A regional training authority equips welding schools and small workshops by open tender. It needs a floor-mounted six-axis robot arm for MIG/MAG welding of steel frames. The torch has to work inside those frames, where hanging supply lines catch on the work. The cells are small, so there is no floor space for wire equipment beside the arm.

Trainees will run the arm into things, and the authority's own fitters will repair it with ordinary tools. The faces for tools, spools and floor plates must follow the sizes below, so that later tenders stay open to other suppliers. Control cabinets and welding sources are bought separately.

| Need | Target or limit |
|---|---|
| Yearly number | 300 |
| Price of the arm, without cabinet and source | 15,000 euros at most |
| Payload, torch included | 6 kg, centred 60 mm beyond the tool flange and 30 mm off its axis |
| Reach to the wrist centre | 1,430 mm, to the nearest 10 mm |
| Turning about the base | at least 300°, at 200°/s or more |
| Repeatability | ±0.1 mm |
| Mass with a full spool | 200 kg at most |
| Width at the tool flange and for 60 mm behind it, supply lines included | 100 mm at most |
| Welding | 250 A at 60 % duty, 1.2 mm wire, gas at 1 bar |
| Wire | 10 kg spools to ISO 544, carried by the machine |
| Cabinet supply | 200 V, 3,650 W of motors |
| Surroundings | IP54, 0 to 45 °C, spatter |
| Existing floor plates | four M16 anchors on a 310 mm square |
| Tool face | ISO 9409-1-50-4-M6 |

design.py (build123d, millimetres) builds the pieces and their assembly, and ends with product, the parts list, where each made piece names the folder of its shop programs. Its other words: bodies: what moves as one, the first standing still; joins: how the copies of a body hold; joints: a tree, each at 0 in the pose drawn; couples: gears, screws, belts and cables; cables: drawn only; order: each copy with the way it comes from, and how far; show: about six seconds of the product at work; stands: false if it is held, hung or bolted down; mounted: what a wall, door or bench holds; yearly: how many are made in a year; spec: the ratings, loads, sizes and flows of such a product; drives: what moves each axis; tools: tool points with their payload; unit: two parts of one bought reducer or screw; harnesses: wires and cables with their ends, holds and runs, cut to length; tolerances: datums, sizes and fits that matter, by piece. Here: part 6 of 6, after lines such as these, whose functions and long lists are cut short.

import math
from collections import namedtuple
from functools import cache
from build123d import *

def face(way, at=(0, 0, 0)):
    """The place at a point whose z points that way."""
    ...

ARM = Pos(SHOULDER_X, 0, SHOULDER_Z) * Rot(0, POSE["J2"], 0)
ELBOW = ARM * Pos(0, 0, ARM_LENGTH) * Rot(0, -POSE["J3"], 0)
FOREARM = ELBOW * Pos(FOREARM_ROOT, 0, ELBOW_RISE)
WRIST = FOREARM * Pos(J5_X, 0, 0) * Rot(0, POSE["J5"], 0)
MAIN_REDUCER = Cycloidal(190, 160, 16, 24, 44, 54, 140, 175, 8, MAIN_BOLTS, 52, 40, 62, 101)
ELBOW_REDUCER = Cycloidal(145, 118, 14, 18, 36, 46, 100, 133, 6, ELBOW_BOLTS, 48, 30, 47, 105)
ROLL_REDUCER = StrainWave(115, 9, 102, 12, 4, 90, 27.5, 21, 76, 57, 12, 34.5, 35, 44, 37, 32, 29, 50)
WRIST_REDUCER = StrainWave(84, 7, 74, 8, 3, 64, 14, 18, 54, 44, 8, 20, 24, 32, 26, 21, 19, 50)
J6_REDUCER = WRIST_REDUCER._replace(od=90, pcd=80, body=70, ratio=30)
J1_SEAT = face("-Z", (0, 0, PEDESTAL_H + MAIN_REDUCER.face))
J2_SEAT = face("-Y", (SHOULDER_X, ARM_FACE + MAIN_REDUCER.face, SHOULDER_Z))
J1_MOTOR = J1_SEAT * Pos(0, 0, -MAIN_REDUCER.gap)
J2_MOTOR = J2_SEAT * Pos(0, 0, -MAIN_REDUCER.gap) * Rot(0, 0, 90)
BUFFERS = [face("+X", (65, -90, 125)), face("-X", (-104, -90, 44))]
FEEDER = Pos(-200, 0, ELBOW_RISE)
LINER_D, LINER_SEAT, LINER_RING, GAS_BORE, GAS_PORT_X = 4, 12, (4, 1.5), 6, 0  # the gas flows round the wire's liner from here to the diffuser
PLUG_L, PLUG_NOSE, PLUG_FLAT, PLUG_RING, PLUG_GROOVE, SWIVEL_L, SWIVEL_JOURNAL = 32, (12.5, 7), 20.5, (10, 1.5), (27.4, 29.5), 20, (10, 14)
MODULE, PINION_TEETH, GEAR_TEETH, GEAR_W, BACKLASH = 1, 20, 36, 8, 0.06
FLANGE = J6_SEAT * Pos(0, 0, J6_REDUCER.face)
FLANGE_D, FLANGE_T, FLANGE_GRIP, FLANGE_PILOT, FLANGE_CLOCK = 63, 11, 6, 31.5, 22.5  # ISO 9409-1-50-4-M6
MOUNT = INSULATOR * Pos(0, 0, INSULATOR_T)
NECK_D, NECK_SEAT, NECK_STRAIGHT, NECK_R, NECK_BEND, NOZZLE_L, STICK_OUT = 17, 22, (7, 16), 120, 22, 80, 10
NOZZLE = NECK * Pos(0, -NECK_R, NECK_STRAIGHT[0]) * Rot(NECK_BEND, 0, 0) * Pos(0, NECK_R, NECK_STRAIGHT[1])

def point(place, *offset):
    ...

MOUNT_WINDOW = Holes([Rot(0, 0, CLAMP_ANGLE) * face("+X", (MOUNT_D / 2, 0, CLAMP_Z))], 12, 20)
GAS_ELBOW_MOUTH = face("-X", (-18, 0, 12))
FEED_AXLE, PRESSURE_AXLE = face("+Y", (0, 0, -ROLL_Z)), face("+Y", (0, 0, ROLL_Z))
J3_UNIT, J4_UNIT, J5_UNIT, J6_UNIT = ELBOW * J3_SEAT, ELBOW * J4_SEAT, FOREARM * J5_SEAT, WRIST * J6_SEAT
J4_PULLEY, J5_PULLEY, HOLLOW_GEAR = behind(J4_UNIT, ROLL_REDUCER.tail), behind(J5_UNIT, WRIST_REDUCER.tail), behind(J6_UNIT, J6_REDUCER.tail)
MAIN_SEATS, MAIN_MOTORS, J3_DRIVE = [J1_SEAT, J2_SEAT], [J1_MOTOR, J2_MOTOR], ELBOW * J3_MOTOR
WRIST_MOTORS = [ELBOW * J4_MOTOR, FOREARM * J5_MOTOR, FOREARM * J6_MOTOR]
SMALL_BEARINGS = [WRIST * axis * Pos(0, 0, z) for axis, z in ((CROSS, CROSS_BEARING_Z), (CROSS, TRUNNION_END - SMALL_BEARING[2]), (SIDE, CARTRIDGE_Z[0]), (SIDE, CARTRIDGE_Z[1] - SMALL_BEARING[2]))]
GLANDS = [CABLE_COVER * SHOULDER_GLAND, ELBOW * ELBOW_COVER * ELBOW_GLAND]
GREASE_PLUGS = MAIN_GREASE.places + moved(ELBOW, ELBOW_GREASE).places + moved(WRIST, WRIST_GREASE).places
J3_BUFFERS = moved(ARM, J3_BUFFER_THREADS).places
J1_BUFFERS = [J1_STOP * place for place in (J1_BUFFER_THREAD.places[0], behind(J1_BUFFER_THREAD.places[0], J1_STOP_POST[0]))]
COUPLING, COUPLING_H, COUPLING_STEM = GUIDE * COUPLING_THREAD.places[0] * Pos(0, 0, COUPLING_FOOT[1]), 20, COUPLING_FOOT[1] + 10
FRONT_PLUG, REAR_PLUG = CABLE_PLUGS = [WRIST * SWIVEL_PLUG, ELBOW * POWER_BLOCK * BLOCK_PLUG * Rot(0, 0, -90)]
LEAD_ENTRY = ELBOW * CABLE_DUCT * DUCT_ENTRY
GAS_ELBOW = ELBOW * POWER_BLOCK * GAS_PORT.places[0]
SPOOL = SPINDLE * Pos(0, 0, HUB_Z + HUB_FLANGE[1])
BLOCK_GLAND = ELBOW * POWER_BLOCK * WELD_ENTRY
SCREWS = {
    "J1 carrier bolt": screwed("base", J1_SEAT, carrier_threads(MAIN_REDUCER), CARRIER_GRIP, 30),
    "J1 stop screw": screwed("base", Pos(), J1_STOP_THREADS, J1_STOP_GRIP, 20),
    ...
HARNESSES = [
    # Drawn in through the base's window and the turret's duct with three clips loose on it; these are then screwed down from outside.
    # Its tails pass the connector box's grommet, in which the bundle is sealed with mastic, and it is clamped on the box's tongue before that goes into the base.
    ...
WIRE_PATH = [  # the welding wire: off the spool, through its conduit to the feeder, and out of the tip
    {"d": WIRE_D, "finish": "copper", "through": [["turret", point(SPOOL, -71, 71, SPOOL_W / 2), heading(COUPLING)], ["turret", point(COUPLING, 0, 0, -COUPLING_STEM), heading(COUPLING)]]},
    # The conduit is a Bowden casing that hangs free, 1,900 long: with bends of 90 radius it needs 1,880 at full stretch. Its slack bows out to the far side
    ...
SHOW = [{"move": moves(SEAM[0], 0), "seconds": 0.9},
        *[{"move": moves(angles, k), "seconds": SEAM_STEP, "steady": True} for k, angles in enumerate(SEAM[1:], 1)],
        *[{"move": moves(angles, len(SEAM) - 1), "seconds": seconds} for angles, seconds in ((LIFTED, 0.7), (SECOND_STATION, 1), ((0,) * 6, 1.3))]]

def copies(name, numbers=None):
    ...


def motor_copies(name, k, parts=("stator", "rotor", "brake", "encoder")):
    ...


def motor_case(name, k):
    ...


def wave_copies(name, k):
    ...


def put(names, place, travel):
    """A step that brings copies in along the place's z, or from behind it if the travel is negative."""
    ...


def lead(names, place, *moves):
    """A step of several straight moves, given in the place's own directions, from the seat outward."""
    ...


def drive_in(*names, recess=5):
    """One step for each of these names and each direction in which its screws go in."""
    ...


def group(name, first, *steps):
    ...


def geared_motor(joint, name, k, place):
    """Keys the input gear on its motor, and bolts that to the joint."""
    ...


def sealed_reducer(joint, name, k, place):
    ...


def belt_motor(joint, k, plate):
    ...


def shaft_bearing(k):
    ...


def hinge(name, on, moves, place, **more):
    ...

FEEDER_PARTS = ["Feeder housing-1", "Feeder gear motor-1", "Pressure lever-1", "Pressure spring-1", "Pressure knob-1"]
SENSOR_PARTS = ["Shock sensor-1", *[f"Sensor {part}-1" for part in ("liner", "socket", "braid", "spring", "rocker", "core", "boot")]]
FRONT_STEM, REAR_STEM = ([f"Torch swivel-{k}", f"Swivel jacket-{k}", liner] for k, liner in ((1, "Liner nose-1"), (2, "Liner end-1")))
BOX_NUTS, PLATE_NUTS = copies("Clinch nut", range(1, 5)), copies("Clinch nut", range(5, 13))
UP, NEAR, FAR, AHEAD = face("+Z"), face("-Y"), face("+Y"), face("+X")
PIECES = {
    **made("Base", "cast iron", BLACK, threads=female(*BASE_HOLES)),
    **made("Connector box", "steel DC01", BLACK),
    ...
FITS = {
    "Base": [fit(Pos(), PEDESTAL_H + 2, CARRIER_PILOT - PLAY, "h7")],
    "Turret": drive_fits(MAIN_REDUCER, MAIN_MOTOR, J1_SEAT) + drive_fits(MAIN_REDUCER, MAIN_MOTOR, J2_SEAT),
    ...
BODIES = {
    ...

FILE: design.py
    "elbow": ["Elbow housing-1", "J3 reducer case-1", "J3 O-ring-1", "J3 shaft seal-1", *motor_case("J3", 1), *copies("Grease plug", (5, 6)), "J4 reducer housing-1", "J4 motor bracket-1",
              *motor_case("Wrist", 1), "J4 belt-1", "Elbow cover-1", "Elbow gasket-1", "Conduit gland-2", "Elbow rear plate-1", "Cable duct-1", "Duct seal-1", "Duct nut-1", "Lead bush-1", "Lead gland-1",
              "Feeder bracket-1", "Eye bolt-1", "Feeder lead clip-1", *FEEDER_PARTS, "Feeder cover-1", "Feeder outlet tube-1", "Inlet coupling-1", "Power block-1", "Torch cable boot-1", "Swivel plug-2", "Plug O-ring-2",
              "Rear plate gasket-1", "Liner O-ring-1", "Block gland-1", *copies("Terminal cap", (1, 2)), "Stand-off insulator-1", "Gas elbow-1", "J4 stop-1", *copies("J4 stop washer", (1, 2))],
    "forearm": ["Forearm-1", "J4 reducer output-1", "Cable sleeve-1", "Lead grommet-1", *copies("Motor plate", (1, 2)), *motor_case("Wrist", 2), *motor_case("Wrist", 3), "J5 belt-1", "J6 belt-1",
                "Near forearm cover-1", "Far forearm cover-1", *copies("Forearm gasket", (1, 2)), "J5 reducer housing-1", "Support bearing outer ring-1", *copies("J5 stop", (1, 2)), *REAR_STEM],
    "wrist": ["Wrist housing-1", "J5 reducer output-1", "J6 reducer housing-1", "Trunnion-1", "Support bearing inner ring-1", *copies("Shaft bearing outer ring", (1, 2, 3, 4)),
              "Pinion sleeve-1", "Wrist tube-1", *FRONT_STEM, *copies("Grease plug", (7, 8))],
    "flange": ["Tool flange-1", "J6 reducer output-1", *copies("Flange dowel", (1, 2)), "Insulating disc-1", "Torch mount-1", *SENSOR_PARTS, "Torch neck-1", "Neck nut-1", "Gas diffuser-1",
               "Contact tip-1", "Gas nozzle-1", "Nozzle insulator-1", "Swivel plug-1", *copies("Insulating bush", (1, 2, 3, 4)), "Flange seal-1", "Plug O-ring-1", "Gas O-ring-1",
               "Sensor dowel-1", "Window cap-1", "Neck liner-1"],
    "J1 rotor": ["Main motor rotor-1", "Main motor key-1", "Main input gear-1", "Bonded seal-1"],
    "J2 rotor": ["Main motor rotor-2", "Main motor key-2", "Main input gear-2", "Bonded seal-2"],
    "J3 rotor": ["J3 motor rotor-1", "J3 motor key-1", "J3 input gear-1", "Bonded seal-3"],
    "J4 rotor": ["Wrist motor rotor-1", "Motor pulley-1"],
    "J5 rotor": ["Wrist motor rotor-2", "Motor pulley-2"],
    "J6 rotor": ["Wrist motor rotor-3", "Motor pulley-3"],
    "J4 input": ["J4 wave generator-1", "J4 pulley-1"],
    "J5 input": ["J5 wave generator-1", "J5 pulley-1"],
    "J6 input": ["J6 wave generator-1", "Hollow gear-1"],
    "cross shaft": ["Cross shaft-1", "Cross shaft pulley-1", "Mitre gear-1", *copies("Shim", (1, 2)), *copies("Shaft bearing inner ring", (1, 2))],
    "pinion shaft": ["Pinion shaft-1", "Mitre gear-2", "Shim-3", *copies("Shaft bearing inner ring", (3, 4))],
    "spool": ["Spool hub-1", "Spool-1", "Wire coil-1", "Spool nut-1", "Spool driver bush-1"],
    "feed roll": ["Feed roll-1"],
    "pressure roll": ["Pressure roll-1"],
}

ORDER = [
    {"put": ["Base-1"]},
    group("J1 stop", "J1 stop-1", *[put(f"J1 buffer-{k}", p, 15) for k, p in enumerate(J1_BUFFERS, 1)]), put("@J1 stop", AHEAD, -40),
    put("Glide ring-1", UP, 140), {"put": ["Base glide tape-1"], "in_place": "wound"}, put("Rim seal-1", UP, 20), *drive_in("J1 stop screw"), *drive_in("Glide ring screw", recess=120),
    group("turret", "Turret-1", put("Turret glide tape-1", UP, -80), *sealed_reducer("J1", "Main", 1, J1_SEAT)),
    put("@turret", UP, 60), *drive_in("J1 carrier bolt"), put("Grease riser-1", UP, -120), put("Grease pipe-1", FAR, 190), put("Grease nipple-1", FAR, 15),
    *geared_motor("J1", "Main", 1, J1_MOTOR),
    *sealed_reducer("J2", "Main", 2, J2_SEAT), *geared_motor("J2", "Main", 2, J2_MOTOR),
    put("Zero mark-1", NEAR, 10), put("J2 post-1", UP, 30), put("Post buffer-1", UP, 30), *drive_in("Zero mark screw", "J2 post screw"),
    group("lower arm", "Lower arm-1", *[put(f"J2 buffer-{k}", ARM * p, 15) for k, p in enumerate(BUFFERS, 1)], *[put(f"J3 buffer-{k}", p, 15) for k, p in enumerate(J3_BUFFERS, 1)]),
    put("@lower arm", NEAR, 60), *drive_in("J2 carrier bolt"),
    belt_motor("J4", 1, "J4 motor bracket-1"),
    group("J4 reducer", wave_copies("J4", 1), put("J4 pulley-1", J4_PULLEY, 15), *drive_in("J4 pulley screw")),
    group("elbow", "Elbow housing-1", *sealed_reducer("J3", "J3", 1, J3_UNIT), *geared_motor("J3", "J3", 1, J3_DRIVE),
          lead("@J4 motor", ELBOW, (0, -1, 0), (0, 0, 42), (-170, 0, 0)), *drive_in("J4 bracket screw"), put("@J4 reducer", J4_UNIT, 70), *drive_in("J4 housing screw"),
          {"put": ["J4 belt-1"], "in_place": "wound"},  # endless, looped over its pulleys and tightened in the bracket's slots
          put("Lead gland-1", FAR, 20), *drive_in("Accessory screw")),
    put("@elbow", FAR, 40), *drive_in("J3 carrier bolt"),
    put(copies("Grease plug", (1, 2)), UP, 15), lead(copies("Grease plug", (3, 4)), Pos(), (0, 15, 0), (150, 0, 0)), put(copies("Grease plug", (5, 6)), FAR, 15),
    put("Cable sleeve-1", J4_UNIT, 80), put("Forearm-1", J4_UNIT, 30), *drive_in("J4 output screw"),  # through the tunnel, with a bit 250 long
    put("J4 stop-1", FAR, 30), put(copies("J4 stop washer", (1, 2)), FAR, 10), *[put(f"J5 stop-{k}", FOREARM, -85) for k in (1, 2)], *drive_in("J4 stop screw", "J5 stop screw"),
    group("pinion cartridge", "Pinion sleeve-1", put(shaft_bearing(3), J6_UNIT, -10), put(shaft_bearing(4), J6_UNIT, 10), put("Pinion shaft-1", J6_UNIT, 70),
          put("Shim-3", J6_UNIT, -15), put("Mitre gear-2", J6_UNIT, -15), *drive_in("Side gear set screw")),
    group("J6 reducer", wave_copies("J6", 1), put("Hollow gear-1", HOLLOW_GEAR, 15), *drive_in("Hollow gear screw")),
    group("tool flange", "Tool flange-1", put("Flange dowel-1", J6_UNIT, 20)),
    group("wrist", "Wrist housing-1", put("Wrist tube-1", J6_UNIT, 50), put("@pinion cartridge", J6_UNIT, 100), *drive_in("Sleeve set screw"), put("@J6 reducer", J6_UNIT, 60),
          *drive_in("J6 housing screw"), put("@tool flange", J6_UNIT, 15), *drive_in("Flange screw"), put("Flange seal-1", J6_UNIT, 20),
          *[put(f"Grease plug-{k}", GREASE_PLUGS[k - 1], 15) for k in (7, 8)]),
    put("@wrist", J6_UNIT, 130),
    put(wave_copies("J5", 1), FAR, 40), *drive_in("J5 housing screw", "J5 output screw"), put("J5 pulley-1", FAR, 15), *drive_in("J5 pulley screw"),
    group("trunnion", "Trunnion-1", put(["Support bearing inner ring-1", "Support bearing outer ring-1"], FAR, 20), put(shaft_bearing(1), FAR, 15), put(shaft_bearing(2), NEAR, 10),
          group("cross shaft", "Cross shaft-1", put("Mitre gear-1", FAR, 15), *drive_in("Cross gear set screw"), put("Shim-1", NEAR, 55)), put("@cross shaft", FAR, 60)),
    put("@trunnion", NEAR, 50), *drive_in("Trunnion screw"), put("Shim-2", NEAR, 25), put("Cross shaft pulley-1", NEAR, 25), *drive_in("Cross pulley set screw"),
    group("cable duct", "Cable duct-1", put("Duct seal-1", J4_UNIT, 10), put("Lead bush-1", LEAD_ENTRY, 15), put("Elbow rear plate-1", J4_UNIT, -15), put("Duct nut-1", J4_UNIT, -15)),
    put("Rear plate gasket-1", J4_UNIT, -10), put("@cable duct", J4_UNIT, -140), *drive_in("Rear plate screw"),
    lead("Lead grommet-1", FOREARM, (0, 0, 20), (-35, 0, 0), (0, -90, 0)),
    lead("Turret clip-1", Pos(), (0, 0, -5), (-6, -20, 0), (-3, -90, 0), (-100, 0, 0)),
    lead("Conduit clip-1", ARM, (20, 0, -80), (0, -80, 0)), lead("Conduit clip-2", ARM, (35, 0, 105), (0, -80, 0)),
    put(copies("Lead clip", (1, 2)), UP, 30), *drive_in("Turret clip screw", "Arm clip screw", "Deck clip screw"),
    belt_motor("J5", 2, "Motor plate-1"), put("@J5 motor", FAR, 120), belt_motor("J6", 3, "Motor plate-2"), put("@J6 motor", NEAR, 120),
    {"put": ["J5 belt-1", "J6 belt-1"], "in_place": "wound"}, *drive_in("Motor plate screw"),  # endless, looped over their pulleys and tightened in the plates' slots
    group("feeder", [*FEEDER_PARTS, "Feed roll-1", "Pressure roll-1"], *drive_in("Feeder motor screw", recess=25), put("Feeder outlet tube-1", J4_UNIT, 15), put("Feeder cover-1", NEAR, 10),
          *drive_in("Feeder cover screw"), put("Inlet coupling-1", J4_UNIT, -15), put("Feeder bracket-1", ELBOW, -20), *drive_in("Feeder screw"), put("Stand-off insulator-1", ELBOW, 20), *drive_in("Stand-off screw")),
    put("@feeder", ELBOW, 40), *drive_in("Feeder bracket bolt"), put("Eye bolt-1", ELBOW, 20), put("Feeder lead clip-1", ELBOW, 20), *drive_in("Bracket clip screw"),
    group("power block", "Power block-1", put("Liner O-ring-1", J4_UNIT, -20), put("Gas elbow-1", FAR, 15), put("Block gland-1", BLOCK_GLAND, 15),
          put("Torch cable boot-1", J4_UNIT, 15), *drive_in("Boot screw")),
    put("@power block", J4_UNIT, 20), *drive_in("Block screw", "Block set screw"), put("Terminal cap-2", ELBOW, 15),
    put("Insulating disc-1", J6_UNIT, 50),
    group("torch mount", "Torch mount-1", put("Flange dowel-2", J6_UNIT, -15), put("Sensor dowel-1", J6_UNIT, 15)), put("@torch mount", J6_UNIT, 40),
    put(copies("Insulating bush", (1, 2, 3, 4)), J6_UNIT, 50), *drive_in("Mount screw", recess=40),
    group("rear cable end", [*REAR_STEM, "Swivel plug-2"], put("Plug O-ring-2", REAR_PLUG, 30)), put("@rear cable end", J4_UNIT, 520),
    group("front cable end", [*FRONT_STEM, "Swivel plug-1"], put("Plug O-ring-1", FRONT_PLUG, 15)), put("@front cable end", J6_UNIT, 80), *drive_in("Rear plug screw"),
    put(SENSOR_PARTS, J6_UNIT, 50), *drive_in("Sensor screw"), *drive_in("Plug clamp screw", recess=25), put("Window cap-1", WRIST * MOUNT * MOUNT_WINDOW.places[0], 10),
    group("hood", "Connector box-1", put(BOX_NUTS, UP, -130)),
    group("connector box", "Box tray-1", lead(PLATE_NUTS, Pos(), (10, 0, 0), (0, 0, 130)), put("@hood", UP, 130), put("Harness tongue-1", AHEAD, 10),
          put("Harness grommet-1", AHEAD, 12), put("Harness clip-1", UP, 30), *drive_in("Base clip screw")),
    put("@connector box", AHEAD, -110), put("Earth lock washer-1", AHEAD, -150), *drive_in("Box screw", "Earth screw", recess=140),
    group("connector plate", "Connector plate-1", put(["Motor socket-1", "Panel socket-1", "Welding socket-1", "Gas inlet-1"], AHEAD, -40), put(["Bush nut-1", "Gas inlet nut-1"], AHEAD, 30),
          *drive_in("Socket screw")),
    put("Connector gasket-1", AHEAD, -40), put("@connector plate", AHEAD, -70), *drive_in("Connector plate screw", recess=30),
    group("battery lid", "Battery lid-1", put([*copies("Board spacer", (1, 2, 3, 4)), "Encoder battery-1"], UP, -20), *drive_in("Spacer screw", "Battery screw"),
          put(copies("Battery nut", (1, 2)), UP, -20), put("Battery board-1", UP, -20), *drive_in("Board screw")),
    put("Lid gasket-1", UP, 10), put("@battery lid", UP, 40), *drive_in("Lid screw"),
    group("cable cover", "Cable cover-1", put("Conduit gland-1", GLANDS[0], 20), put("Notch grommet-1", UP, -40)), put("@cable cover", UP, 30), *drive_in("Cable cover screw", recess=70),
    group("rear cover", "Rear turret cover-1", put(["Welding terminal-1", "Terminal gland-1"], NEAR, 35), put("Bush nut-2", FAR, 30)), put("@rear cover", AHEAD, -30), *drive_in("Rear cover screw", recess=70),
    put("Elbow gasket-1", NEAR, 10), group("elbow cover", "Elbow cover-1", put("Conduit gland-2", GLANDS[1], 20)), put("@elbow cover", NEAR, 30), *drive_in("Elbow cover screw"),
    put("Forearm gasket-1", NEAR, 40), put("Forearm gasket-2", FAR, 40), put("Near forearm cover-1", NEAR, 40), put("Far forearm cover-1", FAR, 40), *drive_in("Forearm cover screw"),
    put(copies("Cable clamp", (1, 2)), NEAR, 25), *drive_in("Clamp screw", "Power screw"), put("Terminal cap-1", SCREWS["Power screw"].places[0], 15),
    group("spool stand", "Spool stand-1", put("Guide arm-1", NEAR, 90), put(["Conduit coupling-1", "Coupling foot-1"], COUPLING, 15), put("Spool spindle-1", FAR, 15), *drive_in("Guide arm screw", "Spindle bolt")),
    put("@spool stand", UP, 30), *drive_in("Stand bolt"),
    *[put(name, FAR, 110) for name in ("Brake spring-1", "Brake washer-1", "Spool hub-1")], put("Spool driver bush-1", FAR, 20), *drive_in("Spool driver screw"), put("Spindle washer-1", FAR, 60),
    put("Spindle nut-1", FAR, 60), put(["Spool-1", "Wire coil-1"], FAR, 130), put("Spool nut-1", FAR, 30),
    put("Gas O-ring-1", J6_UNIT, 30), put(["Torch neck-1", "Neck nut-1", "Neck liner-1"], J6_UNIT, 90),
    *[put(names, WRIST * NOZZLE, 90) for names in ("Gas diffuser-1", "Contact tip-1", ["Gas nozzle-1", "Nozzle insulator-1"])],
]

product = {
    "name": "Six-axis arc welding robot arm",
    "yearly": 300,
    "pieces": PIECES,
    "bodies": {body: members + [copy for name, s in SCREWS.items() if s.body == body for copy in copies(name)] for body, members in BODIES.items()},
    "joins": [
        ["Main shaft seal-1", "Turret-1", "press"], ["Main shaft seal-2", "Turret-1", "press"], ["J3 shaft seal-1", "Elbow housing-1", "press"],
        ["Support bearing inner ring-1", "Trunnion-1", "press"], ["Support bearing outer ring-1", "Forearm-1", "glue"],  # glue: medium retaining compound
        *[[f"Shaft bearing outer ring-{k}", housing, "press"] for k, housing in enumerate(("Trunnion-1", "Trunnion-1", "Pinion sleeve-1", "Pinion sleeve-1"), 1)],
        *[[f"Shaft bearing inner ring-{k}", shaft, "glue"] for k, shaft in enumerate(("Cross shaft-1", "Cross shaft-1", "Pinion shaft-1", "Pinion shaft-1"), 1)],
        ["Mitre gear-1", "Cross shaft-1", "glue"], ["Mitre gear-2", "Pinion shaft-1", "glue"], ["Rim seal-1", "Base-1", "glue"],
        ["Base glide tape-1", "Base-1", "glue"], ["Turret glide tape-1", "Turret-1", "glue"],
        ["Connector box-1", "Box tray-1", "weld"], ["Harness tongue-1", "Box tray-1", "weld"],  # TIG; the box's seam runs all round
        ["Wrist tube-1", "Wrist housing-1", "press"], ["Duct seal-1", "Cable duct-1", "press"], ["Lead bush-1", "Cable duct-1", "press"],
        ["Flange dowel-1", "Tool flange-1", "press"], ["Flange seal-1", "Tool flange-1", "press"], *[[part, "Torch mount-1", "press"] for part in ("Flange dowel-2", "Sensor dowel-1", "Window cap-1")],
        ["Terminal cap-1", *copies("Power screw"), "press"], ["Terminal cap-2", *copies("Block screw"), "press"],
        *[[nut, "Connector box-1", "press"] for nut in BOX_NUTS], *[[nut, "Box tray-1", "press"] for nut in PLATE_NUTS],
    ],
    "joints": [
        hinge("J1", "base", "turret", face("+Z", J1_SEAT.position)),
        hinge("J2", "turret", "lower arm", face("+Y", J2_SEAT.position)),
        hinge("J3", "lower arm", "elbow", J3_UNIT),
        hinge("J4", "elbow", "forearm", J4_UNIT),
        hinge("J5", "forearm", "wrist", WRIST * FAR),
        hinge("J6", "wrist", "flange", J6_UNIT),
        *[hinge(name, on, name, place) for name, on, place in (
            ("J1 rotor", "turret", J1_MOTOR), ("J2 rotor", "turret", J2_MOTOR), ("J3 rotor", "elbow", J3_DRIVE), ("J4 input", "elbow", J4_UNIT), ("J4 rotor", "elbow", WRIST_MOTORS[0]),
            ("J5 input", "forearm", J5_PULLEY), ("J5 rotor", "forearm", WRIST_MOTORS[1]), ("J6 input", "wrist", J6_UNIT), ("pinion shaft", "wrist", SMALL_BEARINGS[2]),
            ("cross shaft", "wrist", SMALL_BEARINGS[0]), ("J6 rotor", "forearm", WRIST_MOTORS[2]), ("feed roll", "elbow", ELBOW * FEEDER * FEED_AXLE),
            ("pressure roll", "elbow", ELBOW * FEEDER * PRESSURE_AXLE))],
        hinge("spool", "turret", "spool", SPOOL, holds_by=["Brake washer-1", "Spool hub-1"]),
    ],
    "couples": [
        {"follows": "J1 rotor", "drive": "J1", "ratio": MAIN_REDUCER.ratio, "between": ["Main input gear-1", "Main reducer carrier-1"], "unit": True},
        {"follows": "J2 rotor", "drive": "J2", "ratio": -MAIN_REDUCER.ratio, "between": ["Main input gear-2", "Main reducer carrier-2"], "unit": True},
        {"follows": "J3 rotor", "drive": "J3", "ratio": -ELBOW_REDUCER.ratio, "between": ["J3 input gear-1", "J3 reducer carrier-1"], "unit": True},
        {"follows": "J4 input", "drive": "J4", "ratio": -ROLL_REDUCER.ratio, "between": ["J4 wave generator-1", "J4 reducer output-1"], "unit": True},
        {"follows": "J5 input", "drive": "J5", "ratio": -WRIST_REDUCER.ratio, "between": ["J5 wave generator-1", "J5 reducer output-1"], "unit": True},
        {"follows": "J6 input", "drive": "J6", "ratio": -J6_REDUCER.ratio, "between": ["J6 wave generator-1", "J6 reducer output-1"], "unit": True},
        {"follows": "J4 rotor", "drive": "J4 input", "between": ["Motor pulley-1", "J4 pulley-1"], "belt": "J4 belt-1"},
        {"follows": "J5 rotor", "drive": "J5 input", "between": ["Motor pulley-2", "J5 pulley-1"], "belt": "J5 belt-1"},
        {"follows": "pinion shaft", "drive": "J6 input", "ratio": -GEAR_TEETH / PINION_TEETH, "between": ["Pinion shaft-1", "Hollow gear-1"]},
        {"follows": "cross shaft", "drive": "pinion shaft", "ratio": -1, "between": ["Mitre gear-1", "Mitre gear-2"]},
        {"follows": "J6 rotor", "drive": "cross shaft", "between": ["Motor pulley-3", "Cross shaft pulley-1"], "belt": "J6 belt-1"},  # J5 turns this belt too
    ],
    # J1 to J3: motor torque x ratio x 0.8. J4 to J6: (motor torque x first stages x 0.97 each - the reducer's drag) x its ratio x 0.9, which gives 19.3, 17.8 and 11.5 N m.
    # No drive is rated above what its reducer bears.
    "drives": [
        {"joint": "J1", "by": motor_copies("Main", 1)[:2], "rated": 600, "peak": 1500, "speed": 225, "brake": True},
        {"joint": "J2", "by": motor_copies("Main", 2)[:2], "rated": 600, "peak": 1500, "speed": 225, "brake": True},
        {"joint": "J3", "by": motor_copies("J3", 1)[:2], "rated": 200, "peak": 600, "speed": 315, "brake": True},
        {"joint": "J4", "by": motor_copies("Wrist", 1)[:2], "rated": 19, "peak": 57, "speed": 370, "brake": True},
        {"joint": "J5", "by": motor_copies("Wrist", 2)[:2], "rated": 15, "peak": 34, "speed": 440, "brake": True},
        {"joint": "J6", "by": motor_copies("Wrist", 3)[:2], "rated": 9.5, "peak": 28, "speed": 625, "brake": True, "with": "J5"},
        {"joint": "feed roll", "by": ["Feeder gear motor-1", "Feed roll-1"], "rated": 2, "peak": 4, "speed": 1380},
    ],
    "tools": [{"on": "Tool flange-1", "at": point(WRIST * FLANGE, 0, 0, FLANGE_T), "payload_kg": 6}],
    "cables": WIRE_PATH,
    "harnesses": HARNESSES,
    "tolerances": {name: {"general": "ISO 2768-mK", "features": features} for name, features in FITS.items()},
    "order": ORDER,
    "show": SHOW,
    "stands": False,
    "mounted": ["Base-1"],
    # Motors, reducers, gear rooms and the connector box are sealed, the covers over plugs have gaskets, and the ducts of base and turret, which hold only insulated cable, are drained.
    "spec": {"grams": 178000, "volts": 200, "watts": 3650, "ip": 54, "celsius": [0, 45], "mates": [["Tool flange-1", "PCD 50"]],
             "flows": [{"of": "shielding gas", "bar": 1, "in": point(GAS_ELBOW * GAS_ELBOW_MOUTH, 0, 0, -2), "out": point(REAR_PLUG, (GAS_BORE + LINER_D) / 4, 0, 2 - SWIVEL_L)},
                       {"of": "shielding gas", "bar": 1, "in": point(FRONT_PLUG, (GAS_BORE + LINER_D) / 4, 0, 2 - SWIVEL_L), "out": point(WRIST * NOZZLE, 5, 0, NOZZLE_L - 2)}]},
}
